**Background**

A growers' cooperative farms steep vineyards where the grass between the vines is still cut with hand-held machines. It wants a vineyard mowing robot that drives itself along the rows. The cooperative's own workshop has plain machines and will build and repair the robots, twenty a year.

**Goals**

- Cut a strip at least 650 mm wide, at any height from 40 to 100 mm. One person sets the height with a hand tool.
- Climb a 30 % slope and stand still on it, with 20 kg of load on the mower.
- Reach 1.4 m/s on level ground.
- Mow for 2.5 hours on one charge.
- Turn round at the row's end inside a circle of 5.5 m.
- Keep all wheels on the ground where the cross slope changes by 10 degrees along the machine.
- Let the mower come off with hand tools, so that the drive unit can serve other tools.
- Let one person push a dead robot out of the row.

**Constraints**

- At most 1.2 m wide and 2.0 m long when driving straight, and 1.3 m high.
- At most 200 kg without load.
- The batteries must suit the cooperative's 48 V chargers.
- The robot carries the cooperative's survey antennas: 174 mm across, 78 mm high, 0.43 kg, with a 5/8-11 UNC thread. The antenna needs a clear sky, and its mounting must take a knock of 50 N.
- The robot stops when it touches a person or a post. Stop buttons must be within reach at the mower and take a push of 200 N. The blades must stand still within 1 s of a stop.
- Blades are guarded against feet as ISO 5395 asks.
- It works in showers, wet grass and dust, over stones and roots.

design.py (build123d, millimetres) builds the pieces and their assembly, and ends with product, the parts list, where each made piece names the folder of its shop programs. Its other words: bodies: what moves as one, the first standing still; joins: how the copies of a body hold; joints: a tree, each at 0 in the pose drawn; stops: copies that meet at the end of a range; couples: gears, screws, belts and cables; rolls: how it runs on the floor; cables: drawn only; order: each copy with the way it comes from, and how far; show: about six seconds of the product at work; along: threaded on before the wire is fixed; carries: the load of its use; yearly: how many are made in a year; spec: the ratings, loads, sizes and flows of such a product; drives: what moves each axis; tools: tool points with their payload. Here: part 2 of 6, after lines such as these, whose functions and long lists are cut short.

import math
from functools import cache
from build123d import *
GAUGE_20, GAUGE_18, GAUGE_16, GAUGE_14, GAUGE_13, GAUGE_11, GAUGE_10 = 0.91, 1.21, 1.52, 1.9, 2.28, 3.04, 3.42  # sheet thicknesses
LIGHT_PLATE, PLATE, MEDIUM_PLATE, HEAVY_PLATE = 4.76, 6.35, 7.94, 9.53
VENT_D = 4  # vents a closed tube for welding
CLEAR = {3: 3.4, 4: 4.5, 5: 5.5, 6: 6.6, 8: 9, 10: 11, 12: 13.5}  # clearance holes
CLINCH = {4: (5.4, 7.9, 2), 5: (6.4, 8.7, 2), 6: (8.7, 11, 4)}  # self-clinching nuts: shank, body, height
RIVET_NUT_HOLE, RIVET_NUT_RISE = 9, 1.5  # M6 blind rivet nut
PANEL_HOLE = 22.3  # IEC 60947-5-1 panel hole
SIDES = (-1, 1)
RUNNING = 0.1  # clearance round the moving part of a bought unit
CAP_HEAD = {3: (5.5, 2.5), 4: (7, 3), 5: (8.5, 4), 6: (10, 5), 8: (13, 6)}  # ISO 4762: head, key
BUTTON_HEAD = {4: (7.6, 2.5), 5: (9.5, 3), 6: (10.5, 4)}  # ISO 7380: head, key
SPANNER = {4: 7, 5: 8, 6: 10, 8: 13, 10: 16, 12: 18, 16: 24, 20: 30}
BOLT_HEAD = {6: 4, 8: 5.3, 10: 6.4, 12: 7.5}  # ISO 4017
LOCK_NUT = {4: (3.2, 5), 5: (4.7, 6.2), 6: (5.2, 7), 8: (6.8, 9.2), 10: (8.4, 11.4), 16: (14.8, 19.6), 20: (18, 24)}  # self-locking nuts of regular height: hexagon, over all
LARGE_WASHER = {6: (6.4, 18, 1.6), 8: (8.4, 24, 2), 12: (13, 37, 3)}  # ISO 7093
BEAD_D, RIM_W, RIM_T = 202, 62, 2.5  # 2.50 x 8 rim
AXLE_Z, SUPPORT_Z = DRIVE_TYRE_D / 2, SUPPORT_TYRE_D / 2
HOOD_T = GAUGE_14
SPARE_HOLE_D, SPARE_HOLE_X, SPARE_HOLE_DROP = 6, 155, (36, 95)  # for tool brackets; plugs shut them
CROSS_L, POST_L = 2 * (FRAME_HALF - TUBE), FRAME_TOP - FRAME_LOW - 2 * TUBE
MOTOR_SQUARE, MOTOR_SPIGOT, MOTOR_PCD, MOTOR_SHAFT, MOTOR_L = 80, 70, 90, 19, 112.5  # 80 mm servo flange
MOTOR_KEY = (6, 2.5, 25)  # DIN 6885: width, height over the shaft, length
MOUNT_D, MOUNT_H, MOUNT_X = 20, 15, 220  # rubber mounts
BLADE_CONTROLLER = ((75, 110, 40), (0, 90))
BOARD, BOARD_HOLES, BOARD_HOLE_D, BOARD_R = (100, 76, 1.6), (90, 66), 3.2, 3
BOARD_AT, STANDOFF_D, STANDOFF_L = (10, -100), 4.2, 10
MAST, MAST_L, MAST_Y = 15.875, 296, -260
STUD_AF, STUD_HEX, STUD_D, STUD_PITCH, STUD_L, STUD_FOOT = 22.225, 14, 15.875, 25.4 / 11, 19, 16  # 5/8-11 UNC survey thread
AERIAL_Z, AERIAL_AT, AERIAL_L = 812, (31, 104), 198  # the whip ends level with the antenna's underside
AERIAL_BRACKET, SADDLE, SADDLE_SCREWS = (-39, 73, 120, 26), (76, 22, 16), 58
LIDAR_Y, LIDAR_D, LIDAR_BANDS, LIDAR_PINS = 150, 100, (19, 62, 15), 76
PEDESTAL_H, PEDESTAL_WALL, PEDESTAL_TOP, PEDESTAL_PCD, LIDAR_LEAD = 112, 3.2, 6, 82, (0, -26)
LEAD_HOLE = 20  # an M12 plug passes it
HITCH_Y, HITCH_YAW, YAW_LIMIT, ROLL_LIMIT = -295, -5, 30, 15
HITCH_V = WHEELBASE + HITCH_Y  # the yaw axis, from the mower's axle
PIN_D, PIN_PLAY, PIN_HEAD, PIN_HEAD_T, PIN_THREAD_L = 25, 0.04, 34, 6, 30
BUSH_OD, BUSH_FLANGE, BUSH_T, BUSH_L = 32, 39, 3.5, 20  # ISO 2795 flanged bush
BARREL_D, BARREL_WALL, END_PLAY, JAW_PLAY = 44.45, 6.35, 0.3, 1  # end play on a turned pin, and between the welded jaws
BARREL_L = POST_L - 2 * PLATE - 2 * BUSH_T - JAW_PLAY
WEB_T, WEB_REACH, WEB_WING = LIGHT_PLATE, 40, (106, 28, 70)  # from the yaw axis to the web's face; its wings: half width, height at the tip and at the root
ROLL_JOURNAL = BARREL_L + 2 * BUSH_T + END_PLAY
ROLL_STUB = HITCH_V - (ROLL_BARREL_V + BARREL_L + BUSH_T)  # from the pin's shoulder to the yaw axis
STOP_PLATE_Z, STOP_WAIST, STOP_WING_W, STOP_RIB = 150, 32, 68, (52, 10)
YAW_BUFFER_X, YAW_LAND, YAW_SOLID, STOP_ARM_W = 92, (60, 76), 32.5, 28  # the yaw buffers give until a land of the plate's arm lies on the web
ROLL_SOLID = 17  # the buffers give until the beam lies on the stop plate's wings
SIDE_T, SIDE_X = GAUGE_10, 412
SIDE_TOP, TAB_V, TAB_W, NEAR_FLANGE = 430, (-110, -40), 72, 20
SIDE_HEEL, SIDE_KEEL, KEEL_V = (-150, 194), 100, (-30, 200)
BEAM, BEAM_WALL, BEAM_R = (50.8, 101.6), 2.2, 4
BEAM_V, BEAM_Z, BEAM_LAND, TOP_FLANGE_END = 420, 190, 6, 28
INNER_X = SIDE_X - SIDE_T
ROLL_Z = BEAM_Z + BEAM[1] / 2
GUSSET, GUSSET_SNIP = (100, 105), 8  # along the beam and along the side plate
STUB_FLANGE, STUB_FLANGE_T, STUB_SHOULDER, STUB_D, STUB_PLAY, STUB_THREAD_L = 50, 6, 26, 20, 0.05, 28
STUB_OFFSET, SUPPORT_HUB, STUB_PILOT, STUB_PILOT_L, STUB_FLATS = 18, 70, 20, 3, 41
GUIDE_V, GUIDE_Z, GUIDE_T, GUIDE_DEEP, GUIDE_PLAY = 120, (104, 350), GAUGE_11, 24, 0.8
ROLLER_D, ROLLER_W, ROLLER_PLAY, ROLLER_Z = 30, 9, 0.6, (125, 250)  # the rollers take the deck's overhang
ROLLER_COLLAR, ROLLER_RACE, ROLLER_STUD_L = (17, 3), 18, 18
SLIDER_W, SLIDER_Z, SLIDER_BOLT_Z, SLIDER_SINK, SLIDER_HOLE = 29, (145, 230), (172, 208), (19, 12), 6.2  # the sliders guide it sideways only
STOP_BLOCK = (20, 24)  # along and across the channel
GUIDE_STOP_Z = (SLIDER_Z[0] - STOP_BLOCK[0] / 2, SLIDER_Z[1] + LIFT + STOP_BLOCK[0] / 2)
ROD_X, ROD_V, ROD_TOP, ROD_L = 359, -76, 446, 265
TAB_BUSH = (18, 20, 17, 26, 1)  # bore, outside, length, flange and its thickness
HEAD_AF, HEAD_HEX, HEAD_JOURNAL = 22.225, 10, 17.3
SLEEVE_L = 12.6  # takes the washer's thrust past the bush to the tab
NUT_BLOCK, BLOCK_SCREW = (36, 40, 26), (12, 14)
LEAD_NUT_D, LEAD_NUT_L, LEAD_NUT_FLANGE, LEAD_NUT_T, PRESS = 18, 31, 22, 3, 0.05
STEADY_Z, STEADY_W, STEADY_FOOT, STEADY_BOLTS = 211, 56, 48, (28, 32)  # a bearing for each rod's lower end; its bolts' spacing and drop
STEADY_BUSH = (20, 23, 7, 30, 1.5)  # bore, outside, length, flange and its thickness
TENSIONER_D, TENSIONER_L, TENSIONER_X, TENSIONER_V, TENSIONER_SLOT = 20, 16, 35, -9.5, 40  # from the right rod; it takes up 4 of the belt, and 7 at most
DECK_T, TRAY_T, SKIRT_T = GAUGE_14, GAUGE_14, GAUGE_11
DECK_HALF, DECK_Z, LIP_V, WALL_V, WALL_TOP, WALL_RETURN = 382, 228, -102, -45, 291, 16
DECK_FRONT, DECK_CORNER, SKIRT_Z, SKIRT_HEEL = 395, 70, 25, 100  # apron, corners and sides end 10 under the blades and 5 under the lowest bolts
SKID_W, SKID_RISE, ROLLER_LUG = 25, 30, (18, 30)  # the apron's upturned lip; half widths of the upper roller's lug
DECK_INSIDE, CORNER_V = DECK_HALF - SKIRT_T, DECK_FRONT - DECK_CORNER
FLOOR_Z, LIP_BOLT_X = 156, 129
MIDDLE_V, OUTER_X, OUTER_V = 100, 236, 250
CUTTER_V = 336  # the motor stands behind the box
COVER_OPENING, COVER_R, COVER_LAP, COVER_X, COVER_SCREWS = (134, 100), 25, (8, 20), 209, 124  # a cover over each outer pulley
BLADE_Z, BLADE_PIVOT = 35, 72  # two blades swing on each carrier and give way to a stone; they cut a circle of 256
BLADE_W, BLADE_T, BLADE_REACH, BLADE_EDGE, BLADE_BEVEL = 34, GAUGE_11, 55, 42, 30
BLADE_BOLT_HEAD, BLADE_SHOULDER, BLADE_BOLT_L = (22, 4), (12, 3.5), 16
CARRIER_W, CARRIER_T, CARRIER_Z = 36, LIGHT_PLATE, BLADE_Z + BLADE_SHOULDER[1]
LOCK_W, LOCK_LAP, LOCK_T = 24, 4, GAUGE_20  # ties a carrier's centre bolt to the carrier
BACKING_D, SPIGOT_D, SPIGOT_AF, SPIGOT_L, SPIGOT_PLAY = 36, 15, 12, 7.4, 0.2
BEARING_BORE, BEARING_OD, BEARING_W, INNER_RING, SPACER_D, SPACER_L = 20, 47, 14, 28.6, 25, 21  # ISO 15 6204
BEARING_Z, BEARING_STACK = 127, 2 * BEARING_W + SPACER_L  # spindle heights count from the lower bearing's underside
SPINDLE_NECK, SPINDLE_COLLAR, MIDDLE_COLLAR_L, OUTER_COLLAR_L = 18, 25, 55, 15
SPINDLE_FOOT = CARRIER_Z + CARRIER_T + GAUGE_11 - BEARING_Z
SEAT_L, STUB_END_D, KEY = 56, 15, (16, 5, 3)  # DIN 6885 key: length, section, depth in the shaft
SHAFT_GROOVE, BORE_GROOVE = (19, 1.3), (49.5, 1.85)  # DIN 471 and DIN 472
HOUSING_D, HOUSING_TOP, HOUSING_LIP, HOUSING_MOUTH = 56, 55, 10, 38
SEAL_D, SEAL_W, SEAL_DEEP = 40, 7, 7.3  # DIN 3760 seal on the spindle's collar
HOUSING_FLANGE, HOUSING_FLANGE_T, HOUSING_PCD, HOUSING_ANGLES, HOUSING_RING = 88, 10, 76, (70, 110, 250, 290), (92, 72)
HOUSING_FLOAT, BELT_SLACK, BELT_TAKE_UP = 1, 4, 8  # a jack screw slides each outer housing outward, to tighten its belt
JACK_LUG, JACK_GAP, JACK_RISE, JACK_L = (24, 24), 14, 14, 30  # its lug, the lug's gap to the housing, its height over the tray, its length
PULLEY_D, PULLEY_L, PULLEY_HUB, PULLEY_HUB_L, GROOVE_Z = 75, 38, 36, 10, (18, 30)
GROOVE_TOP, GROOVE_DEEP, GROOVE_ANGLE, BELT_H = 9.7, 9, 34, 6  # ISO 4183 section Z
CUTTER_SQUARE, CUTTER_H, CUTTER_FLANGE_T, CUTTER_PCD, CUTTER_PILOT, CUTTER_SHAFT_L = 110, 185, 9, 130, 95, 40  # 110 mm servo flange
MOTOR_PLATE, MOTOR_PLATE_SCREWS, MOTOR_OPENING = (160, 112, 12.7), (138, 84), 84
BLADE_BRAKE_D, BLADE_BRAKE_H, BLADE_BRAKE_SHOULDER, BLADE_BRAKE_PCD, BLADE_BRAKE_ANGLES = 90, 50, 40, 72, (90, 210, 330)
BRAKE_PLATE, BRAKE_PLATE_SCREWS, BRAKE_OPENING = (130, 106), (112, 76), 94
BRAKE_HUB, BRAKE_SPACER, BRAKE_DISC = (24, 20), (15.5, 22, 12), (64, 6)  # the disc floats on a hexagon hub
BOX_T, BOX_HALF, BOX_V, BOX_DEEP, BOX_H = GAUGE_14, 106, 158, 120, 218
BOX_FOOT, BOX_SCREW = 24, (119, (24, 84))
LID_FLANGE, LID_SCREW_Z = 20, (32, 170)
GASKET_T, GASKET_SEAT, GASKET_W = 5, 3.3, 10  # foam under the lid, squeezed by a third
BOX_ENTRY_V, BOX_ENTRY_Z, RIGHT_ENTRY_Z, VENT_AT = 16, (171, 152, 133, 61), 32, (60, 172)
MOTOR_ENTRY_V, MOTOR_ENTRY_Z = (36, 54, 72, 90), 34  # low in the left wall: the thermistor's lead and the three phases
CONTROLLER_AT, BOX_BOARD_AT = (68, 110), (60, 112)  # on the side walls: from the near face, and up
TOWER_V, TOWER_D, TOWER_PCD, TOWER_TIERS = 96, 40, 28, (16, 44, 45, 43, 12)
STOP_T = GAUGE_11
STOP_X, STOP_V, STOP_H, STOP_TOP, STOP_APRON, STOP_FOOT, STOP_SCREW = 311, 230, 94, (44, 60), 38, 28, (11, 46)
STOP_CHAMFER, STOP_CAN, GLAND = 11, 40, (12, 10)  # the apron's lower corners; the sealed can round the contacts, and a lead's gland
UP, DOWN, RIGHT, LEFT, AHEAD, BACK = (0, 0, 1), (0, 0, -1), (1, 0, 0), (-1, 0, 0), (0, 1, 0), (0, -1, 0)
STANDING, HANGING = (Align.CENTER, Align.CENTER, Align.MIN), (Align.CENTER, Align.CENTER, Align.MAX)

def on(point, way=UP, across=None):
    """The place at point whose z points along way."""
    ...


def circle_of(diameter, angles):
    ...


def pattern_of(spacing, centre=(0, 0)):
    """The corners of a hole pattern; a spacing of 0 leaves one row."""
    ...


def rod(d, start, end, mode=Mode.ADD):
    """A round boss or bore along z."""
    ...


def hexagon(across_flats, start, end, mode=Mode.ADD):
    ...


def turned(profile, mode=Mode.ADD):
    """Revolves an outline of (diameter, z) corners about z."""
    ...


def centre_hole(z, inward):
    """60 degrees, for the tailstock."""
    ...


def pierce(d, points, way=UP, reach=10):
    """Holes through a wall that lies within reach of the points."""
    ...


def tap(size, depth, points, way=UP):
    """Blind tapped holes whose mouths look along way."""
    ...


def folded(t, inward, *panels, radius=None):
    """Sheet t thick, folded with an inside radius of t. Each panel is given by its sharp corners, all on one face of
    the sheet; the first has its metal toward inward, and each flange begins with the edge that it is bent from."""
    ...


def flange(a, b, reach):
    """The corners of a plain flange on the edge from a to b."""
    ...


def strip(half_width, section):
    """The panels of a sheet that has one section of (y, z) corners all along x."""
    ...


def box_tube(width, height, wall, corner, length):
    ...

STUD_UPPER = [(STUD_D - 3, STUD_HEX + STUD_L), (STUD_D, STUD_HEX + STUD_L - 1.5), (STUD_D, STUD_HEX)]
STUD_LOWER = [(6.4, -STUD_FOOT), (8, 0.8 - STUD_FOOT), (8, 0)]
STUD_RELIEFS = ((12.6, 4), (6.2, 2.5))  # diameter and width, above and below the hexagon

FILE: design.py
@cache
def make_antenna_stud():
    (upper_d, upper_w), (lower_d, lower_w) = STUD_RELIEFS
    with BuildPart() as stud:
        turned([(0, -STUD_FOOT), *STUD_LOWER[:2], (8, -lower_w), (lower_d, -lower_w), (lower_d, 0), (upper_d, 0), (upper_d, STUD_HEX + upper_w), (STUD_D, STUD_HEX + upper_w), *STUD_UPPER[1::-1], (0, STUD_HEX + STUD_L)])
        hexagon(STUD_AF, 0, STUD_HEX)
    return stud.part


@cache
def make_aerial_bracket():
    left, right, reach, drop = AERIAL_BRACKET
    with BuildPart() as bracket:
        folded(GAUGE_13, DOWN, flange((left, 0, 0), (right, 0, 0), (0, reach, 0)), flange((left, 0, 0), (right, 0, 0), (0, 0, -drop)))
        pierce(CLEAR[8], [AERIAL_AT])
        pierce(CLEAR[4], [(s * SADDLE_SCREWS / 2, 0, SADDLE[2] / 2 - drop) for s in SIDES], AHEAD)
    return bracket.part


SADDLE_GAP = 0.3  # left open, so that the screws squeeze the mast


@cache
def make_mast_saddle():
    """Its open side looks up."""
    with BuildPart() as saddle:
        Box(SADDLE[0], SADDLE[2], SADDLE[1], align=HANGING)
        Box(MAST + 0.2, SADDLE[2], MAST - SADDLE_GAP, align=HANGING, mode=Mode.SUBTRACT)
        with GridLocations(SADDLE_SCREWS, 0, 2, 1):
            Hole(CLEAR[4] / 2)
    return saddle.part


@cache
def make_lidar_pedestal():
    with BuildPart() as pedestal:
        rod(LIDAR_D, 0, PEDESTAL_H)
        rod(LIDAR_D - 2 * PEDESTAL_WALL, 0, PEDESTAL_H - PEDESTAL_TOP, Mode.SUBTRACT)
        with PolarLocations(PEDESTAL_PCD / 2, 4, 45):
            rod(14, 0, PEDESTAL_H - PEDESTAL_TOP)
            rod(6, 0, 16, Mode.SUBTRACT)  # M5 heat-set inserts
        chamfer(pedestal.faces().sort_by(Axis.Z)[-1].edges(), 0.5)
        pierce(6.8, [(0, 0, PEDESTAL_H)])  # 1/4-20 tripod screw
        pierce(LEAD_HOLE, [(*LIDAR_LEAD, PEDESTAL_H)])
        pierce(4.1, [(s * LIDAR_PINS / 2, 0, PEDESTAL_H) for s in SIDES])  # the dowels are glued in
    return pedestal.part


# ================================================================ hitch
BARREL_OUTSIDE = [(BARREL_D - 1, BARREL_L), (BARREL_D, BARREL_L - 0.5), (BARREL_D, 0.5), (BARREL_D - 1, 0)]


@cache
def make_hitch_barrel():
    with BuildPart() as barrel:
        turned([*BARREL_OUTSIDE, (BUSH_OD + 1.4, 0), (BUSH_OD, 0.7), (BUSH_OD, BARREL_L - 0.7), (BUSH_OD + 1.4, BARREL_L)])
    return barrel.part


RELIEF = {16: (13, 3), 20: (16.4, 4)}  # diameter and width of a thread's run-out groove
YAW_PIN_END = -POST_L - PIN_THREAD_L
YAW_PIN_SHANK = [(16.4, YAW_PIN_END), (20, YAW_PIN_END + 1.8), (20, END_PLAY - POST_L), (PIN_D - 2, END_PLAY - POST_L), (PIN_D - PIN_PLAY, END_PLAY + 2 - POST_L), (PIN_D - PIN_PLAY, 0), (PIN_HEAD - 1, 0), (PIN_HEAD, 0.5), (PIN_HEAD, PIN_HEAD_T - 1)]
YAW_PIN_FLATS = 30


def relief(size, shoulder, toward):
    d, width = RELIEF[size]
    turned([(d, shoulder), (size, shoulder), (size, shoulder + toward * width), (d, shoulder + toward * width)], Mode.SUBTRACT)


@cache
def make_yaw_pin():
    with BuildPart() as pin:
        turned([(0, YAW_PIN_END), *YAW_PIN_SHANK, (PIN_HEAD - 2, PIN_HEAD_T), (0, PIN_HEAD_T)])
        relief(20, END_PLAY - POST_L, -1)
        centre_hole(YAW_PIN_END, 1)
        with Locations(*[(0, s * (YAW_PIN_FLATS + 10) / 2, 0) for s in SIDES]):
            Box(PIN_HEAD, 10, PIN_HEAD_T, align=STANDING, mode=Mode.SUBTRACT)  # spanner flats
    return pin.part


ROLL_PIN_END, ROLL_PIN_THREAD = ROLL_STUB - 14, 28
ROLL_PIN_SHANK = [(PIN_D - 2, -ROLL_JOURNAL), (PIN_D - PIN_PLAY, 2 - ROLL_JOURNAL), (PIN_D - PIN_PLAY, 0), (PIN_HEAD - 0.6, 0), (PIN_HEAD, 0.3), (PIN_HEAD, ROLL_PIN_END)]


@cache
def make_roll_pin():
    with BuildPart() as pin:
        turned([(0, -ROLL_JOURNAL), *ROLL_PIN_SHANK, (0, ROLL_PIN_END)])
        pierce(BARREL_D, [(0, 0, ROLL_STUB)], AHEAD, PIN_HEAD)  # saddle for the yaw barrel
        tap(12, ROLL_PIN_THREAD, [(0, 0, -ROLL_JOURNAL)], DOWN)
    return pin.part


BUFFER_V = BEAM_V + BEAM[0] / 2 - HITCH_V
BUFFER_DROP = ROLL_Z - STOP_PLATE_Z - HEAVY_PLATE - MOUNT_H
BUFFER_X = (BUFFER_DROP * math.cos(math.radians(ROLL_LIMIT)) - BEAM[1] / 2) / math.sin(math.radians(ROLL_LIMIT)) - MOUNT_D / 2
WING_X = ((BUFFER_DROP + MOUNT_H) * math.cos(math.radians(ROLL_SOLID)) - BEAM[1] / 2) / math.sin(math.radians(ROLL_SOLID))


def swung(x, y, yaw=YAW_LIMIT):
    """The point of the knuckle that comes to (x, y) at that yaw."""
    return tuple(Vector(x, y).rotate(Axis.Z, -yaw))[:2]


YAW_SEAT, YAW_WAY = swung(YAW_BUFFER_X, WEB_REACH - MOUNT_H), swung(0, 1)
YAW_SEATS = [((s * YAW_SEAT[0], YAW_SEAT[1], HEAVY_PLATE / 2), (s * YAW_WAY[0], YAW_WAY[1], 0)) for s in SIDES]  # in the arms' edges
YAW_THREAD = 19


@cache
def make_stop_plate():
    seat, tip, brow = WEB_REACH - MOUNT_H, YAW_BUFFER_X + MOUNT_D / 2 + 3, WEB_REACH - 8
    heel = swung(tip, seat - STOP_ARM_W)
    wing = [(WING_X, BUFFER_V - STOP_WING_W / 2), (WING_X, BUFFER_V + STOP_WING_W / 2), (STOP_WAIST, BUFFER_V + 1.5 * STOP_WING_W)]
    arm = [(STOP_WAIST, heel[1]), heel, swung(tip, seat), swung(YAW_LAND[1] + 2, seat), *[swung(x, WEB_REACH, YAW_SOLID) for x in YAW_LAND[::-1]], (brow / 2, brow)]
    with BuildPart() as plate:
        with BuildSketch() as outline:
            Polygon(*wing, *arm, *[(-x, y) for x, y in (wing + arm)[::-1]], align=None)
            fillet(outline.vertices().filter_by_position(Axis.Y, -HITCH_V, heel[1] + 1), 8)
            fillet(outline.vertices().filter_by_position(Axis.Y, swung(tip, seat)[1] - 1, WEB_REACH), 2)
            Circle(BARREL_D / 2 + 0.15, mode=Mode.SUBTRACT)
            with Locations(*[(s * BUFFER_X, BUFFER_V) for s in SIDES]):
                Circle(6 / 2, mode=Mode.SUBTRACT)  # tapped M6
        extrude(amount=HEAVY_PLATE)
        for point, way in YAW_SEATS:
            tap(6, YAW_THREAD, [point], way)
    return plate.part


@cache
def make_stop_rib():
    """Stands on the stop plate; x counts back from the yaw axis."""
    root, tip = BARREL_D / 2, BEAM[0] / 2 - BUFFER_V
    with BuildPart() as rib:
        with BuildSketch():
            Polygon((root + 6, 0), (tip, 0), (tip, STOP_RIB[1]), (root, STOP_RIB[0]), (root, 6), align=None)
        extrude(amount=PLATE / 2, both=True)
    return rib.part


# ================================================================ mower carrier
def side_plate(side):
    """The outer face lies on x = 0, the axle at the origin; the flanges point inward."""
    # the seams between the tab and its two neighbours are welded shut, and drawn open
    def at(v, z):
        return Vector(0, v, z - SUPPORT_Z)

    nose, brow = BEAM_V + BEAM[0] + BEAM_LAND, BEAM_Z + BEAM[1] + BEAM_LAND
    heel, rear, crest, front = at(*SIDE_HEEL), at(TAB_V[0], SIDE_TOP), at(TAB_V[1], SIDE_TOP), at(BEAM_V, brow)
    outline = [heel, rear, crest, front, at(nose, brow), at(nose, BEAM_Z - BEAM_LAND), at(KEEL_V[1], SIDE_KEEL), at(KEEL_V[0], SIDE_KEEL)]
    with BuildPart() as plate:
        folded(SIDE_T, (-side, 0, 0), outline, flange(heel, rear, (-side * NEAR_FLANGE, 0, 0)), flange(rear, crest, (-side * TAB_W, 0, 0)),
               flange(crest, front + (crest - front).normalized() * TOP_FLANGE_END, (-side * TAB_W, 0, 0)))
        pierce(STUB_PILOT + 0.1, [(0, 0, 0)], RIGHT)
        pierce(CLEAR[6], [tuple(at(ROD_V + s * STEADY_BOLTS[0] / 2, STEADY_Z - STEADY_BOLTS[1])) for s in SIDES], RIGHT)
        pierce(CLEAR[8], [tuple(at(GUIDE_V, z)) for z in GUIDE_STOP_Z], RIGHT)
        pierce(TAB_BUSH[1], [(side * (ROD_X - SIDE_X), ROD_V, SIDE_TOP - SUPPORT_Z)])
    return plate.part


@cache
def make_right_side_plate():
    return side_plate(1)


@cache
def make_left_side_plate():
    with BuildPart() as plate:
        add(mirror(make_right_side_plate(), Plane.YZ, mode=Mode.PRIVATE))
    return plate.part


@cache
def make_gusset():
    """x runs along the beam and y along the side plate."""
    (across, along), snip = GUSSET, GUSSET_SNIP
    with BuildPart() as gusset:
        with BuildSketch():
            Polygon((snip, 0), (across, 0), (across, snip / 2), (snip / 2, along), (0, along), (0, snip), align=None)
        extrude(amount=SIDE_T / 2, both=True)
    return gusset.part


BEAM_HOLE = BARREL_D + 0.3


@cache
def make_front_beam():
    with BuildPart() as beam:
        box_tube(*BEAM, BEAM_WALL, BEAM_R, 2 * INNER_X)
        pierce(BEAM_HOLE, [(0, 0, 0)], RIGHT, BEAM[0])
        pierce(VENT_D, [(BEAM[0] / 2, 0, INNER_X / 2)], RIGHT)
    return beam.part


GUIDE_HALF = (ROLLER_D + ROLLER_PLAY) / 2 + GUIDE_T
GUIDE_MID = sum(GUIDE_Z) / 2


@cache
def make_guide_channel():
    with BuildPart() as channel:
        folded(GUIDE_T, AHEAD, *strip((GUIDE_Z[1] - GUIDE_Z[0]) / 2, [(-GUIDE_HALF, GUIDE_DEEP), (-GUIDE_HALF, 0), (GUIDE_HALF, 0), (GUIDE_HALF, GUIDE_DEEP)]))
        pierce(CLEAR[8], [(z - GUIDE_MID, 0) for z in GUIDE_STOP_Z])
    return channel.part


@cache
def make_stop_block():
    with BuildPart() as block:
        with BuildSketch():
            RectangleRounded(*STOP_BLOCK, 1.5)
            Circle(8 / 2, mode=Mode.SUBTRACT)  # tapped M8
        extrude(amount=MEDIUM_PLATE)
    return block.part


STEADY_REACH = INNER_X - ROD_X


@cache
def make_rod_steady():
    """The rod's axis is z, and y points to the side plate."""
    with BuildPart() as steady:
        folded(GAUGE_11, DOWN, *strip(STEADY_W / 2, [(-TENSIONER_X - TENSIONER_D / 2, 0), (STEADY_REACH, 0), (STEADY_REACH, -STEADY_FOOT)]))
        pierce(STEADY_BUSH[1], [(0, 0)])
        pierce(CLEAR[6], [(s * STEADY_BOLTS[0] / 2, STEADY_REACH, -STEADY_BOLTS[1]) for s in SIDES], AHEAD)
        with BuildSketch():
            with Locations((0, -TENSIONER_X)):
                SlotCenterToCenter(TENSIONER_SLOT, CLEAR[6])
        extrude(amount=-GAUGE_11, mode=Mode.SUBTRACT)
    return steady.part


def bushing(bore, outside, length):
    with BuildPart() as piece:
        turned([(bore, 0), (outside, 0), (outside, length - 0.3), (outside - 0.6, length), (bore, length)])
    return piece.part


@cache
def make_belt_tensioner():
    return bushing(CLEAR[6], TENSIONER_D, TENSIONER_L)


STUB_JOURNAL_END = STUB_OFFSET + SUPPORT_HUB - 0.5
STUB_END = STUB_JOURNAL_END + STUB_THREAD_L - 2
STUB_WHEEL_SIDE = [(13, STUB_END), (16, STUB_END - 1.5), (16, STUB_JOURNAL_END), (STUB_D - 2, STUB_JOURNAL_END), (STUB_D - STUB_PLAY, STUB_JOURNAL_END - 1), (STUB_D - STUB_PLAY, STUB_OFFSET),
                   (STUB_SHOULDER, STUB_OFFSET), (STUB_SHOULDER, STUB_FLANGE_T + 6), (STUB_SHOULDER + 12, STUB_FLANGE_T), (STUB_FLANGE - 2, STUB_FLANGE_T), (STUB_FLANGE, STUB_FLANGE_T - 1)]
STUB_PLATE_SIDE = [(13, -STUB_THREAD_L), (16, 1.5 - STUB_THREAD_L), (16, -STUB_PILOT_L), (STUB_PILOT - 1.1, -STUB_PILOT_L), (STUB_PILOT - 0.1, 0.5 - STUB_PILOT_L), (STUB_PILOT - 0.1, 0), (STUB_FLANGE - 1, 0), (STUB_FLANGE, 0.5)]


@cache
def make_stub_axle():
    with BuildPart() as axle:
        turned([(0, -STUB_THREAD_L), *STUB_PLATE_SIDE, *STUB_WHEEL_SIDE[::-1], (0, STUB_END)])
        relief(16, STUB_JOURNAL_END, 1)
        relief(16, -STUB_PILOT_L, -1)
        with Locations(*[(0, s * (STUB_FLATS + 10) / 2, 0) for s in SIDES]):
            Box(STUB_FLANGE, 10, STUB_FLANGE_T, align=STANDING, mode=Mode.SUBTRACT)  # spanner flats
        centre_hole(STUB_END, -1)
    return axle.part


SCREW_HEAD_JOURNAL = [(TAB_BUSH[0] - 1, -HEAD_JOURNAL), (TAB_BUSH[0] - 0.06, 0.5 - HEAD_JOURNAL), (TAB_BUSH[0] - 0.06, 0)]


@cache
def make_screw_head():
    with BuildPart() as head:
        hexagon(HEAD_AF, 0, HEAD_HEX)
        turned([(0, -HEAD_JOURNAL), *SCREW_HEAD_JOURNAL, (0, 0)])
        rod(12, -HEAD_JOURNAL, HEAD_HEX, Mode.SUBTRACT)  # tapped M12
        pierce(4, [(0, HEAD_AF / 2, HEAD_HEX / 2)], AHEAD, 6)  # tapped M4
    return head.part


@cache
def make_thrust_sleeve():
    return bushing(SPACER_BORE, SPACER_D, SLEEVE_L)


BLOCK_SCREWS = pattern_of((2 * BLOCK_SCREW[0], 2 * BLOCK_SCREW[1]))
BLOCK_THREAD, BLOCK_R_EDGE = 12, 4


@cache
def make_nut_block():
    with BuildPart() as block:
        with BuildSketch():
            RectangleRounded(*NUT_BLOCK[:2], BLOCK_R_EDGE)
        extrude(amount=NUT_BLOCK[2])
        rod(LEAD_NUT_D, 0, NUT_BLOCK[2], Mode.SUBTRACT)
        rod(LEAD_NUT_FLANGE + 1, 0, LEAD_NUT_T, Mode.SUBTRACT)
        tap(5, BLOCK_THREAD, BLOCK_SCREWS, DOWN)
    return block.part


LEAD_NUT_OUTSIDE = [(LEAD_NUT_D - 1, LEAD_NUT_L), (LEAD_NUT_D + PRESS, LEAD_NUT_L - 1), (LEAD_NUT_D + PRESS, LEAD_NUT_T), (LEAD_NUT_FLANGE, LEAD_NUT_T), (LEAD_NUT_FLANGE, 0)]


@cache
def make_lead_nut():
    with BuildPart() as nut:
        turned([*LEAD_NUT_OUTSIDE, (12, 0), (12, LEAD_NUT_L)])  # tapped M12
    return nut.part


SLIDER_T, SLIDER_MID, SLIDER_CHAMFER = INNER_X - GUIDE_T - GUIDE_PLAY - DECK_HALF, sum(SLIDER_Z) / 2, 2.5


@cache
def make_slider():
    with BuildPart() as slider:
        Box(SLIDER_Z[1] - SLIDER_Z[0], SLIDER_W, SLIDER_T, align=STANDING)
        chamfer(slider.edges().filter_by(Axis.X).group_by(Axis.Z)[-1], SLIDER_CHAMFER)
        with Locations(*[(z - SLIDER_MID, 0, SLIDER_T) for z in SLIDER_BOLT_Z]):
            CounterBoreHole(SLIDER_HOLE / 2, SLIDER_SINK[0] / 2, SLIDER_SINK[1])
    return slider.part


# ================================================================ cutter deck (z counts from its top)
ROD_SPOTS = [(s * ROD_X, ROD_V) for s in SIDES]
LIP_SCREWS = [(x + dx, v + dv) for x, v in ROD_SPOTS for dx, dv in BLOCK_SCREWS]
LIP_BOLTS = [(s * LIP_BOLT_X, ROD_V) for s in SIDES]
BOX_SCREWS = [(s * BOX_SCREW[0], BOX_V + v) for s in SIDES for v in BOX_SCREW[1]]
STOP_SCREWS = [(s * STOP_X + r * STOP_SCREW[0], STOP_V + STOP_SCREW[1]) for s in SIDES for r in SIDES]
COVER_SPOTS = [(s * COVER_X, OUTER_V) for s in SIDES]
COVER_FIXINGS = [p for spot in COVER_SPOTS for p in pattern_of((0, COVER_SCREWS), spot)]
MOTOR_FIXINGS, BRAKE_FIXINGS = pattern_of(MOTOR_PLATE_SCREWS, (0, CUTTER_V)), pattern_of(BRAKE_PLATE_SCREWS, (0, MIDDLE_V))
SPINDLES = [(0, MIDDLE_V), (-OUTER_X, OUTER_V), (OUTER_X, OUTER_V)]
SNIP = 2  # clears the bend of a deck side


def lip_holes(z):
    """Tray, deck and rear beam are bolted together along the lip."""
    for d, spots in ((CLEAR[12], ROD_SPOTS), (CLEAR[5], LIP_SCREWS), (CLEAR[8], LIP_BOLTS)):
        pierce(d, [(*p, z) for p in spots])


def between_sides(rear, front):
    """The corners of a level sheet that fills the room between the deck's sides."""
    half = [(DECK_INSIDE, rear), (DECK_INSIDE, CORNER_V - SNIP), (DECK_INSIDE - SNIP, CORNER_V + SNIP), (DECK_INSIDE + CORNER_V - front, front)]
    return [(x, v, 0) for x, v in half] + [(-x, v, 0) for x, v in half[::-1]]


@cache
def make_deck():
    nose, foot, rise = DECK_INSIDE - DECK_CORNER, SKIRT_Z + 0.5 - DECK_Z, math.radians(SKID_RISE)
    with BuildPart() as deck:
        folded(DECK_T, DOWN, between_sides(LIP_V, DECK_FRONT), *strip(nose, [(DECK_FRONT, 0), (DECK_FRONT, foot), (DECK_FRONT + SKID_W * math.cos(rise), foot + SKID_W * math.sin(rise))]))
        lip_holes(0)
        pierce(CLINCH[6][0], BOX_SCREWS + MOTOR_FIXINGS)
        pierce(CLINCH[5][0], STOP_SCREWS + COVER_FIXINGS + BRAKE_FIXINGS)
        pierce(BRAKE_OPENING, [(0, MIDDLE_V)])
        pierce(MOTOR_OPENING, [(0, CUTTER_V)])
        with BuildSketch():
            with Locations(*COVER_SPOTS):
                RectangleRounded(*COVER_OPENING, COVER_R)
        extrude(amount=-DECK_T, mode=Mode.SUBTRACT)
    return deck.part


@cache
def make_right_deck_side():
    """Its inner face lies on x = 0; its nose is bent in to meet the apron."""
    foot, lug, (head, root) = SKIRT_Z - DECK_Z, ROLLER_Z[1] + ROLLER_D / 2 - DECK_Z, ROLLER_LUG
    outline = [(WALL_V, 0), (GUIDE_V - root, 0), (GUIDE_V - head, lug), (GUIDE_V + head, lug), (GUIDE_V + root, 0), (CORNER_V, 0), (CORNER_V, foot), (SKIRT_HEEL, foot), (WALL_V, FLOOR_Z - DECK_Z)]
    with BuildPart() as side:
        folded(SKIRT_T, RIGHT, [(0, v, z) for v, z in outline], flange((0, CORNER_V, 0), (0, CORNER_V, foot), (-DECK_CORNER, DECK_CORNER, 0)))
        pierce(10.1, [(0, GUIDE_V, z - DECK_Z) for z in ROLLER_Z], RIGHT)
        pierce(CLINCH[6][0], [(0, GUIDE_V, z - DECK_Z) for z in SLIDER_BOLT_Z], RIGHT)
    return side.part


@cache
def make_left_deck_side():
    with BuildPart() as side:
        add(mirror(make_right_deck_side(), Plane.YZ, mode=Mode.PRIVATE))
    return side.part


@cache
def make_spindle_tray():
    """z counts from its underside."""
    rise = DECK_Z - DECK_T - TRAY_T - FLOOR_Z
    with BuildPart() as tray:
        folded(TRAY_T, UP, between_sides(WALL_V, DECK_FRONT - DECK_T), *strip(DECK_INSIDE, [(WALL_V, 0), (WALL_V, rise), (LIP_V, rise)]))
        lip_holes(rise)
        with BuildSketch():
            for x, v in SPINDLES:
                slide, outward = (BELT_SLACK + BELT_TAKE_UP, math.copysign((BELT_TAKE_UP - BELT_SLACK) / 2, x)) if x else (0, 0)
                with Locations((x + outward, v)):
                    for d, points in ((HOUSING_D + HOUSING_FLOAT, [(0, 0)]), (6 + HOUSING_FLOAT, circle_of(HOUSING_PCD, HOUSING_ANGLES))):
                        with Locations(*points):
                            SlotOverall(d + slide, d) if slide else Circle(d / 2)
        extrude(amount=TRAY_T, mode=Mode.SUBTRACT)
    return tray.part


@cache
def make_jack_lug():
    """y counts from its screw."""
    with BuildPart() as lug:
        with BuildSketch() as outline:
            with Locations((0, JACK_LUG[1] / 2 - JACK_RISE)):
                Rectangle(*JACK_LUG)
            fillet(outline.vertices().group_by(Axis.Y)[-1], 6)
            Circle(6 / 2, mode=Mode.SUBTRACT)  # tapped M6
        extrude(amount=LIGHT_PLATE)
    return lug.part


@cache
def make_belt_cover():
    with BuildPart() as cover:
        with BuildSketch():
            RectangleRounded(*[size + 2 * lap for size, lap in zip(COVER_OPENING, COVER_LAP)], 10)
            with GridLocations(0, COVER_SCREWS, 1, 2):
                Circle(CLEAR[5] / 2, mode=Mode.SUBTRACT)
        extrude(amount=DECK_T)
    return cover.part


@cache
def make_motor_plate():
    with BuildPart() as plate:
        with BuildSketch():
            RectangleRounded(*MOTOR_PLATE[:2], 8)
            Circle(CUTTER_PILOT / 2 + 0.15, mode=Mode.SUBTRACT)
            with PolarLocations(CUTTER_PCD / 2, 4, 45):
                Circle(8 / 2, mode=Mode.SUBTRACT)  # tapped M8
            with GridLocations(*MOTOR_PLATE_SCREWS, 2, 2):
                Circle(CLEAR[6] / 2, mode=Mode.SUBTRACT)
        extrude(amount=MOTOR_PLATE[2])
    return plate.part


BLADE_BRAKE_SCREWS, BRAKE_BORE = circle_of(BLADE_BRAKE_PCD, BLADE_BRAKE_ANGLES), 32


@cache
def make_brake_plate():
    with BuildPart() as plate:
        with BuildSketch():
            RectangleRounded(*BRAKE_PLATE, 12)
            Circle(BRAKE_BORE / 2, mode=Mode.SUBTRACT)
            with Locations(*BLADE_BRAKE_SCREWS):
                Circle(4 / 2, mode=Mode.SUBTRACT)  # tapped M4
            with GridLocations(*BRAKE_PLATE_SCREWS, 2, 2):
                Circle(CLEAR[6] / 2, mode=Mode.SUBTRACT)  # wide for M5, so that the brake centres itself on its hub
        extrude(amount=LIGHT_PLATE)
    return plate.part


@cache
def make_rear_beam():
    top = WALL_TOP - DECK_Z - DECK_T
    with BuildPart() as beam:
        folded(DECK_T, UP, *strip(DECK_HALF, [(LIP_V, 0), (WALL_V + DECK_T, 0), (WALL_V + DECK_T, top), (WALL_V + WALL_RETURN, top)]))
        lip_holes(0)
    return beam.part


FLANGE_TOP = FLOOR_Z - BEARING_Z

HOUSING_UPPER = [(HOUSING_D - 2, HOUSING_TOP), (HOUSING_D, HOUSING_TOP - 1), (HOUSING_D, FLANGE_TOP), (HOUSING_FLANGE - 1, FLANGE_TOP), (HOUSING_FLANGE, FLANGE_TOP - 0.5)]
HOUSING_LOWER = [(HOUSING_D - 4, -HOUSING_LIP), (HOUSING_D, 2 - HOUSING_LIP), (HOUSING_D, FLANGE_TOP - HOUSING_FLANGE_T), (HOUSING_FLANGE - 1, FLANGE_TOP - HOUSING_FLANGE_T), (HOUSING_FLANGE, FLANGE_TOP - HOUSING_FLANGE_T + 0.5)]
HOUSING_BORE = BEARING_OD + 0.01  # H7: the outer rings slip in, so that the bearings keep their clearance
HOUSING_INSIDE = [(BEARING_OD + 1.6, HOUSING_TOP), (HOUSING_BORE, HOUSING_TOP - 0.8), (HOUSING_BORE, 0), (HOUSING_MOUTH, 0)]
SEAL_SEAT = [(SEAL_D + 0.8, -HOUSING_LIP), (SEAL_D, 1 - HOUSING_LIP), (SEAL_D, SEAL_DEEP - HOUSING_LIP), (HOUSING_MOUTH, SEAL_DEEP - HOUSING_LIP)]


@cache
def make_spindle_housing():
    groove_d, groove_w = BORE_GROOVE
    with BuildPart() as housing:
        turned([*HOUSING_LOWER, *HOUSING_UPPER[::-1], *HOUSING_INSIDE, *SEAL_SEAT[::-1]])
        rod(groove_d, BEARING_STACK, BEARING_STACK + groove_w, Mode.SUBTRACT)
        pierce(CLEAR[6], [(*p, FLANGE_TOP - HOUSING_FLANGE_T / 2) for p in circle_of(HOUSING_PCD, HOUSING_ANGLES)], reach=HOUSING_FLANGE_T / 2)
    return housing.part


@cache
def make_housing_ring():
    with BuildPart() as ring:
        with BuildSketch():
            Circle(HOUSING_RING[0] / 2)
            Rectangle(HOUSING_RING[1], 2 * HOUSING_RING[0], mode=Mode.INTERSECT)
            Circle((HOUSING_D + HOUSING_FLOAT) / 2, mode=Mode.SUBTRACT)
            with Locations(*circle_of(HOUSING_PCD, HOUSING_ANGLES)):
                Circle(6 / 2, mode=Mode.SUBTRACT)  # tapped M6
        extrude(amount=PLATE)
    return ring.part


SEAT_D, BLADE_THREAD, TOP_THREAD = BEARING_BORE + 0.01, 22, 14
PULLEY_TOP = SEAT_L + PULLEY_L
BRAKE_HUB_Z = PULLEY_TOP + BRAKE_SPACER[2]
KEY_Z = (SEAT_L + PULLEY_L / 2, BRAKE_HUB_Z + KEY[0] / 2 + 0.5)
# each spindle ends just short of what its top screw clamps: collar, top and keyways
MIDDLE_SPINDLE, OUTER_SPINDLE = (MIDDLE_COLLAR_L, BRAKE_HUB_Z + BRAKE_HUB[1] - 0.5, KEY_Z), (OUTER_COLLAR_L, PULLEY_TOP - 0.5, KEY_Z[:1])


def spindle_upper(top):
    return [(STUB_END_D - 1, top), (STUB_END_D - 0.02, top - 0.5), (STUB_END_D - 0.02, SEAT_L), (BEARING_BORE - 1, SEAT_L), (SEAT_D, SEAT_L - 1), (SEAT_D, 0), (SPINDLE_COLLAR - 0.6, 0), (SPINDLE_COLLAR, -0.3)]


def spindle_lower(collar):
    end = SPINDLE_FOOT - SPIGOT_L
    return [(SPIGOT_D - 1, end), (SPIGOT_D, end + 0.5), (SPIGOT_D, SPINDLE_FOOT), (SPINDLE_NECK, SPINDLE_FOOT), (SPINDLE_NECK, -collar - 3), (SPINDLE_COLLAR, -collar)]


def spindle(collar, top, keyways):
    end, (groove_d, groove_w) = SPINDLE_FOOT - SPIGOT_L, SHAFT_GROOVE
    with BuildPart() as shaft:
        turned([(0, end), *spindle_lower(collar), *spindle_upper(top)[::-1], (0, top)])
        turned([(groove_d, BEARING_STACK), (SPINDLE_COLLAR, BEARING_STACK), (SPINDLE_COLLAR, BEARING_STACK + groove_w), (groove_d, BEARING_STACK + groove_w)], Mode.SUBTRACT)
        with BuildSketch(Plane.YZ.offset(STUB_END_D / 2 - KEY[2])):
            with Locations(*[(0, z) for z in keyways]):
                SlotOverall(*KEY[:2], rotation=90)
        extrude(amount=KEY[2], mode=Mode.SUBTRACT)
        with Locations(*[(s * (SPIGOT_AF + 4) / 2, 0, end) for s in SIDES]):
            Box(4, SPIGOT_D, SPIGOT_L, align=STANDING, mode=Mode.SUBTRACT)  # the flats that drive the blade carrier
        tap(8, BLADE_THREAD, [(0, 0, end)], DOWN)
        tap(6, TOP_THREAD, [(0, 0, top)])
    return shaft.part


@cache
def make_middle_spindle():
    return spindle(*MIDDLE_SPINDLE)


@cache
def make_outer_spindle():
    return spindle(*OUTER_SPINDLE)


SPACER_BORE = 20.5


@cache
def make_bearing_spacer():
    return bushing(SPACER_BORE, SPACER_D, SPACER_L)


@cache
def make_brake_spacer():
    return bushing(*BRAKE_SPACER)


GROOVE_FLOOR = GROOVE_TOP - 2 * GROOVE_DEEP * math.tan(math.radians(GROOVE_ANGLE / 2))
SPINDLE_FIT, MOTOR_FIT = (STUB_END_D, KEY[1], STUB_END_D / 2 + 2.3), (MOTOR_SHAFT, MOTOR_KEY[0], MOTOR_SHAFT / 2 + 2.8)  # bore, keyway's width and reach
PULLEY_LEAD_IN = 0.8
PULLEY_HUB_SIDE = [(PULLEY_HUB - 1, 0), (PULLEY_HUB, 0.5), (PULLEY_HUB, PULLEY_HUB_L), (PULLEY_D - 1, PULLEY_HUB_L), (PULLEY_D, PULLEY_HUB_L + 0.5)]
PULLEY_RIM_SIDE = [(PULLEY_D - 1, PULLEY_L), (PULLEY_D, PULLEY_L - 0.5)]


def pulley(bore, key, reach):
    root = PULLEY_D - 2 * GROOVE_DEEP
    turned([(bore + 2 * PULLEY_LEAD_IN, 0), *PULLEY_HUB_SIDE, *PULLEY_RIM_SIDE[::-1], (bore, PULLEY_L), (bore, PULLEY_LEAD_IN)])
    for z in GROOVE_Z:
        turned([(root, z - GROOVE_FLOOR / 2), (PULLEY_D, z - GROOVE_TOP / 2), (PULLEY_D, z + GROOVE_TOP / 2), (root, z + GROOVE_FLOOR / 2)], Mode.SUBTRACT)
    with BuildSketch() as keyway:
        Rectangle(reach, key, align=(Align.MIN, Align.CENTER))
    extrude(keyway.sketch, amount=PULLEY_L, mode=Mode.SUBTRACT)


@cache
def make_pulley():
    with BuildPart() as wheel:
        pulley(*SPINDLE_FIT)
    return wheel.part


@cache
def make_motor_pulley():
    with BuildPart() as wheel:
        pulley(*MOTOR_FIT)
        pierce(5, [(PULLEY_HUB / 2, 0, PULLEY_HUB_L / 2)], RIGHT)  # tapped M5, over the key
    return wheel.part


def drive_hole(depth):
    """Cuts the hole with two flats that sits on a spindle's end."""
    with BuildSketch() as hole:
        Circle((SPIGOT_D + SPIGOT_PLAY) / 2)
        Rectangle(SPIGOT_AF + SPIGOT_PLAY, 2 * SPIGOT_D, mode=Mode.INTERSECT)
    extrude(hole.sketch, amount=depth, mode=Mode.SUBTRACT)


@cache
def make_blade_carrier():
    with BuildPart() as bar:
        with BuildSketch():
            SlotCenterToCenter(2 * BLADE_PIVOT, CARRIER_W, rotation=90)
            with GridLocations(0, 2 * BLADE_PIVOT, 1, 2):
                Circle(8.2 / 2, mode=Mode.SUBTRACT)
        extrude(amount=CARRIER_T)
        drive_hole(CARRIER_T)
    return bar.part


@cache
def make_carrier_lock():
    """Its sides grip the carrier. Two snips in one end, 5 deep and 14 apart, free a tongue that is bent onto the bolt's head
    once that is tight. The end is drawn uncut and flat."""
    x, y = CARRIER_W / 2 + 0.1, LOCK_W / 2
    with BuildPart() as lock:
        folded(LOCK_T, UP, [(-x, -y, 0), (x, -y, 0), (x, y, 0), (-x, y, 0)],
               *[flange((s * x, -y, 0), (s * x, y, 0), (0, 0, -LARGE_WASHER[8][2] - LOCK_LAP)) for s in SIDES])
        pierce(CLEAR[8], [(0, 0)])
    return lock.part


@cache
def make_blade_blank():
    """It swings about z, and flies out along y."""
    with BuildPart() as blank:
        with BuildSketch():
            Circle(BLADE_W / 2)
            Rectangle(BLADE_W, BLADE_REACH, align=(Align.CENTER, Align.MIN))
            Circle(BLADE_SHOULDER[0] / 2 + 0.15, mode=Mode.SUBTRACT)
        extrude(amount=BLADE_T)
    return blank.part


@cache
def make_blade():
    edge, run = BLADE_W / 2, BLADE_T / math.tan(math.radians(BLADE_BEVEL))
    with BuildPart() as blade:
        add(make_blade_blank())
        with BuildSketch(Plane.XZ.offset(-BLADE_REACH)):  # the leading edge: it turns clockwise, seen from above
            Polygon((edge, 0), (edge - run, BLADE_T), (edge, BLADE_T), align=None)
        extrude(amount=BLADE_EDGE, dir=BACK, mode=Mode.SUBTRACT)
    return blade.part


@cache
def make_backing_washer():
    with BuildPart() as washer:
        with BuildSketch():
            Circle(BACKING_D / 2)
        extrude(amount=GAUGE_11)
        drive_hole(GAUGE_11)
    return washer.part


# ================================================================ box and stop brackets
BOX_ENTRIES = [(-BOX_HALF, BOX_ENTRY_V, z) for z in BOX_ENTRY_Z] + [(-BOX_HALF, v, MOTOR_ENTRY_Z) for v in MOTOR_ENTRY_V] + [(BOX_HALF, BOX_ENTRY_V, RIGHT_ENTRY_Z)]
LID_SCREWS = [(s * BOX_HALF, BOX_DEEP - 12, z) for s in SIDES for z in LID_SCREW_Z]
CONTROLLER_SCREWS = [(-BOX_HALF, v, z) for v, z in pattern_of(BLADE_CONTROLLER[1], CONTROLLER_AT)]
BOX_STANDOFFS = [(BOX_HALF, v, z) for v, z in pattern_of(BOARD_HOLES, BOX_BOARD_AT)]
TOWER_SCREWS = [(x, v + TOWER_V) for x, v in circle_of(TOWER_PCD, (90, 210, 330))]


@cache
def make_box():
    """The near face lies on y = 0."""
    x, top, far = BOX_HALF, BOX_H - BOX_T - GASKET_SEAT, BOX_DEEP - 2 * BOX_T
    with BuildPart() as box:
        folded(BOX_T, AHEAD, [(-x, 0, BOX_T), (x, 0, BOX_T), (x, 0, top), (-x, 0, top)],
               *[flange((s * x, 0, BOX_T), (s * x, 0, top), (0, far, 0)) for s in SIDES],
               *[flange((s * x, 10, BOX_T), (s * x, BOX_DEEP - LID_FLANGE - 2, BOX_T), (s * BOX_FOOT, 0, 0)) for s in SIDES])
        pierce(CLEAR[6], [(bolt_x, v - BOX_V) for bolt_x, v in BOX_SCREWS])
        for d, points in ((12, BOX_ENTRIES), (12.2, [(BOX_HALF, *VENT_AT)]), (CLINCH[4][0], LID_SCREWS), (CLEAR[4], CONTROLLER_SCREWS), (STANDOFF_D, BOX_STANDOFFS)):
            pierce(d, points, RIGHT)
    return box.part


@cache
def make_box_lid():
    x = BOX_HALF + BOX_T
    with BuildPart() as lid:
        folded(BOX_T, BACK, [(-x, BOX_DEEP, 1), (x, BOX_DEEP, 1), (x, BOX_DEEP, BOX_H), (-x, BOX_DEEP, BOX_H)],
               *[flange((s * x, BOX_DEEP, 1), (s * x, BOX_DEEP, BOX_H - GASKET_T - 3), (0, -LID_FLANGE, 0)) for s in SIDES],
               flange((-x, BOX_DEEP, BOX_H), (x, BOX_DEEP, BOX_H), (0, -BOX_DEEP - BOX_T, 0)))
        pierce(CLEAR[4], LID_SCREWS, RIGHT)
        pierce(CLEAR[4], [(*p, BOX_H) for p in TOWER_SCREWS])
        pierce(12, [(0, TOWER_V, BOX_H)])
    return lid.part


@cache
def make_box_gasket():
    length, width, corner = BOX_DEEP - BOX_T, 2 * (BOX_HALF + BOX_T), (Align.CENTER, Align.MIN)
    with BuildPart() as gasket:
        with BuildSketch():
            with Locations((0, -BOX_T)):
                Rectangle(width, length, align=corner)
            with Locations((0, GASKET_W - BOX_T)):
                Rectangle(width - 2 * GASKET_W, length, align=corner, mode=Mode.SUBTRACT)
        extrude(amount=-GASKET_T)
    return gasket.part


@cache
def make_stop_bracket():
    near, far, foot = -STOP_TOP[1] / 2, STOP_TOP[1] / 2, STOP_T - STOP_H
    with BuildPart() as bracket:
        folded(STOP_T, AHEAD, *strip(STOP_TOP[0] / 2, [(near, -STOP_APRON), (near, 0), (far, 0), (far, foot), (far + STOP_FOOT, foot)]))
        chamfer([e for e in bracket.edges().filter_by(Axis.Y) if abs(e.center().Z + STOP_APRON) < 0.1], STOP_CHAMFER)
        pierce(PANEL_HOLE, [(0, 0)])
        pierce(CLEAR[5], [(s * STOP_SCREW[0], STOP_SCREW[1], foot) for s in SIDES])
    return bracket.part


# ================================================================ standard fasteners
def shank(d, length, top=0):
    tip = min(0.6, 0.12 * d)
    turned([(0, top), (d, top), (d, tip - length), (d - 2 * tip, -length), (0, -length)])


def hex_body(d, height, across_flats=None):
    """A hexagon with chamfered corners."""
    flats = across_flats or SPANNER[d]
    edge = min(0.08 * flats, 0.4 * height)
    hexagon(flats, 0, height)
    turned([(0, 0), (flats, 0), (1.2 * flats, edge), (1.2 * flats, height - edge), (flats, height), (0, height)], Mode.INTERSECT)


@cache
def make_cap_screw(d, length):
    head, key = CAP_HEAD[d]
    with BuildPart() as screw:
        shank(d, length)
        turned([(0, 0), (head, 0), (head, 0.9 * d), (0.9 * head, d), (0, d)])
        hexagon(key, 0.45 * d, d, Mode.SUBTRACT)
    return screw.part


@cache
def make_button_screw(d, length):
    (head, key), height = BUTTON_HEAD[d], 0.55 * d
    with BuildPart() as screw:
        with BuildSketch(Plane.XZ):
            with BuildLine():
                Polyline((0.2 * head, height), (0, height), (0, 0), (head / 2, 0), (head / 2, 0.15 * height))
                ThreePointArc((head / 2, 0.15 * height), (0.38 * head, 0.7 * height), (0.2 * head, height))
            make_face()
        revolve(axis=Axis.Z)
        shank(d, length)
        hexagon(key, 0.4 * height, height, Mode.SUBTRACT)
    return screw.part


@cache
def make_bolt(d, length):
    with BuildPart() as bolt:
        hex_body(d, BOLT_HEAD[d])
        shank(d, length)
    return bolt.part


@cache
def make_set_screw(d, length):
    with BuildPart() as screw:
        shank(d, length)
        hexagon(d / 2, -0.5 * d, 0, Mode.SUBTRACT)
    return screw.part


@cache
def make_threaded_rod():
    with BuildPart() as bar:
        shank(12, ROD_L)
    return bar.part


@cache
def make_lock_nut(d):
    hexagon_h, height = LOCK_NUT[d]
    with BuildPart() as nut:
        hex_body(d, hexagon_h)
        turned([(0, hexagon_h), (0.94 * SPANNER[d], hexagon_h), (0.8 * SPANNER[d], height), (0, height)])
        rod(d, 0, height, Mode.SUBTRACT)
    return nut.part


@cache
def make_thin_nut(d, height, across_flats=None):
    with BuildPart() as nut:
        hex_body(d, height, across_flats)
        rod(d, 0, height, Mode.SUBTRACT)
    return nut.part


@cache
def make_dome_nut(d):
    dome = 0.95 * SPANNER[d]
    with BuildPart() as nut:
        hex_body(d, 0.8 * d)
        rod(dome, 0.8 * d, 2 * d - dome / 2)
        with Locations((0, 0, 2 * d - dome / 2)):
            Sphere(dome / 2, arc_size1=0, align=STANDING)
        rod(d, 0, 1.2 * d, Mode.SUBTRACT)
    return nut.part


@cache
def make_washer(bore, outside, thickness):
    with BuildPart() as washer:
        turned([(bore, 0), (outside, 0), (outside, thickness), (bore, thickness)])
    return washer.part


@cache
def make_clinch_nut(d):
    neck, body, height = CLINCH[d]
    with BuildPart() as nut:
        turned([(d, -0.9), (neck, -0.9), (neck, 0), (body, 0), (body, height), (d, height)])
    return nut.part


@cache
def make_rivet_nut():
    # drawn without the bulge that setting raises behind the wall
    with BuildPart() as nut:
        turned([(7.2, RIVET_NUT_RISE), (13, RIVET_NUT_RISE), (13, 0), (8.9, 0), (8.9, -13.6), (8.1, -14), (6, -14), (6, -7.5), (7.2, -7.5)])
    return nut.part


@cache
def make_insert():
    with BuildPart() as insert:
        turned([(5, 0), (6, 0), (6, -8), (5, -8)])
    return insert.part


@cache
def make_dowel(d, length):
    with BuildPart() as pin:
        rod(d, 0, length)
        chamfer(pin.edges().filter_by(GeomType.CIRCLE), d / 10)
    return pin.part


@cache
def make_blade_bolt():
    """z counts from its shoulder's end, as on a screw from the head's face."""
    (head, head_h), (shoulder, shoulder_l) = BLADE_BOLT_HEAD, BLADE_SHOULDER
    with BuildPart() as bolt:
        shank(8, BLADE_BOLT_L)
        turned([(0, 0), (shoulder, 0), (shoulder, shoulder_l), (head, shoulder_l), (head, shoulder_l + 1), (head - 6, shoulder_l + head_h), (0, shoulder_l + head_h)])
        hexagon(6, shoulder_l, shoulder_l + head_h, Mode.SUBTRACT)
    return bolt.part


@cache
def make_roller_stud():
    collar, collar_t = ROLLER_COLLAR
    with BuildPart() as stud:
        shank(10, ROLLER_STUD_L)
        rod(collar, 0, collar_t)
        rod(ROLLER_RACE, collar_t, collar_t + ROLLER_W)
        hexagon(6, collar_t + 3, collar_t + ROLLER_W, Mode.SUBTRACT)
    return stud.part


@cache
def make_guide_roller():
    with BuildPart() as roller:
        rod(ROLLER_D, ROLLER_COLLAR[1], ROLLER_COLLAR[1] + ROLLER_W)
        chamfer(roller.edges().filter_by(GeomType.CIRCLE), 0.6)
        rod(ROLLER_RACE + RUNNING, 0, 2 * ROLLER_W, Mode.SUBTRACT)
    return roller.part


@cache
def make_shaft_seal():
    """Its dust lip lies near z = 0."""
    d, web = SPINDLE_COLLAR, SPINDLE_COLLAR + 3
    with BuildPart() as seal:
        turned([(web, 0), (SEAL_D - 1, 0), (SEAL_D, 0.7), (SEAL_D, SEAL_W), (SEAL_D - 4, SEAL_W), (SEAL_D - 4, 2), (web + 2, 2), (web + 2, SEAL_W - 0.5), (web, SEAL_W - 0.5), (d, 5), (web, 2), (d, 0.7), (d, 0.3)])
    return seal.part


BALL_ROW = (38, 4, BEARING_W - 4)  # the balls, drawn as one ring on the inner race


@cache
def make_inner_ring():
    with BuildPart() as ring:
        rod(INNER_RING, 0, BEARING_W)
        rod(*BALL_ROW)
        rod(BEARING_BORE, 0, BEARING_W, Mode.SUBTRACT)
    return ring.part


@cache
def make_outer_ring():
    with BuildPart() as ring:
        rod(BEARING_OD, 0, BEARING_W)
        rod(BALL_ROW[0] + RUNNING, BALL_ROW[1] - RUNNING / 2, BALL_ROW[2] + RUNNING / 2, Mode.SUBTRACT)
        rod(INNER_RING + RUNNING, 0, BEARING_W, Mode.SUBTRACT)
    return ring.part


@cache
def make_key():
    with BuildPart() as key:
        with BuildSketch():
            SlotOverall(*KEY[:2])
        extrude(amount=KEY[1])
    return key.part


@cache
def make_shaft_circlip():
    inner = SHAFT_GROOVE[0] / 2
    with BuildPart() as ring:
        with BuildSketch():
            with Locations((0, 0.5)):
                Circle(inner + 2.1)
            with Locations((0, -inner - 1)):
                Rectangle(11.6, 6)
            Circle(inner + 4, mode=Mode.INTERSECT)
            Circle(inner, mode=Mode.SUBTRACT)
            Rectangle(3.6, 2 * inner, align=(Align.CENTER, Align.MAX), mode=Mode.SUBTRACT)
            with Locations(*circle_of(2 * inner + 4, (251, 289))):
                Circle(1, mode=Mode.SUBTRACT)  # for the pliers
        extrude(amount=1.2)
    return ring.part


@cache
def make_bore_circlip():
    outer = BORE_GROOVE[0] / 2
    with BuildPart() as ring:
        with BuildSketch():
            Circle(outer)
            with Locations((0, -0.9)):
                Circle(outer - 3.5, mode=Mode.SUBTRACT)
            with Locations((0, 4 - outer)):
                Rectangle(18, 6.4)
            Circle(outer, mode=Mode.INTERSECT)
            Rectangle(7.3, 2 * outer, align=(Align.CENTER, Align.MAX), mode=Mode.SUBTRACT)
            with Locations(*circle_of(2 * outer - 8, (253, 287))):
                Circle(1.25, mode=Mode.SUBTRACT)  # for the pliers
        extrude(amount=1.75)
    return ring.part


@cache
def make_flanged_bush(bore, outside, length, collar, collar_t):
    with BuildPart() as bush:
        turned([(bore, collar_t - 0.3), (bore + 0.6, collar_t), (collar, collar_t), (collar, 0), (outside, 0), (outside, collar_t - length + 0.6), (outside - 0.8, collar_t - length), (bore, collar_t - length)])
    return bush.part


@cache
def make_grommet(hole, bore, panel):
    with BuildPart() as grommet:
        rod(hole + 4, 0, 2)
        rod(hole + min(2, hole / 6), -panel - 2, -panel)
        fillet(grommet.edges().filter_by(GeomType.CIRCLE), 0.8)
        rod(hole, -panel, 0)
        rod(bore, -panel - 2, 2, Mode.SUBTRACT)
    return grommet.part


@cache
def make_blanking_plug():
    d, back = SPARE_HOLE_D, -HOOD_T
    with BuildPart() as plug:
        turned([(0, 1), (d + 1, 1), (d + 2.5, 0), (d, 0), (d, back), (d + 1, back), (d - 1, back - 2), (0, back - 2)])
    return plug.part


VENT_THREAD = 8


@cache
def make_box_vent():
    with BuildPart() as vent:
        hex_body(12, 4, 16)
        rod(14, 4, 18)
        fillet(vent.edges().group_by(Axis.Z)[-1], 2)
        shank(12, VENT_THREAD)
    return vent.part


MOUNT_PLATE, MOUNT_STUD = 2, 18


@cache
def make_mount_plate():
    with BuildPart() as plate:
        rod(MOUNT_D - 0.6, 0, MOUNT_PLATE)
        shank(6, MOUNT_STUD)
    return plate.part


@cache
def make_mount_rubber(top):
    with BuildPart() as rubber:
        rod(MOUNT_D, MOUNT_PLATE, top)
    return rubber.part


# ================================================================ wheels (z is the axle, from the tyre's middle outward)
RIM_FLANGE = BEAD_D / 2 + 11


def carcass(radius, width, crown, shoulder, wall=None):
    """A tyre's section: the crown, an arc that spans shoulder degrees to each side, runs into round side walls."""
    def half(inset):
        centre, r = radius - crown, crown - inset
        edge = (centre + r * math.cos(math.radians(shoulder)), r * math.sin(math.radians(shoulder)))
        return edge, ((edge[0] + RIM_FLANGE) / 2 + 4, width / 2 - inset), (RIM_FLANGE, RIM_W / 2 - inset), (BEAD_D / 2, RIM_W / 2 - inset)

    with BuildSketch(Plane.XZ) as section:
        for inset, mode in ((0, Mode.ADD), (wall, Mode.SUBTRACT))[:2 if wall else 1]:
            edge, belly, lip, bead = half(inset)
            with BuildLine() as outline:
                ThreePointArc((edge[0], -edge[1]), (radius - inset, 0), edge)
                for s in SIDES:
                    ThreePointArc(*[(r, s * z) for r, z in (edge, belly, lip)])
                Polyline(lip, bead, (bead[0], -bead[1]), (lip[0], -lip[1]))
            make_face(outline.edges(), mode=mode)
    revolve(section.sketch, Axis.Z)


def rim_band():
    """The flanged band that a tyre sits on, and its valve."""
    w, outside = RIM_W / 2, RIM_W / 2 + RIM_T
    turned([(BEAD_D, -w), (2 * RIM_FLANGE - 1, -w), (2 * RIM_FLANGE - 1, -outside), (BEAD_D - 2 * RIM_T, -outside), (BEAD_D - 2 * RIM_T, outside), (2 * RIM_FLANGE - 1, outside), (2 * RIM_FLANGE - 1, w), (BEAD_D, w)])
    with Locations(on((BEAD_D / 2 - RIM_T, 0, 16), LEFT)):
        rod(9, -1, 16)
    with Locations((BEAD_D / 2 - 14, 0, 16)):
        rod(8, 0, 24)
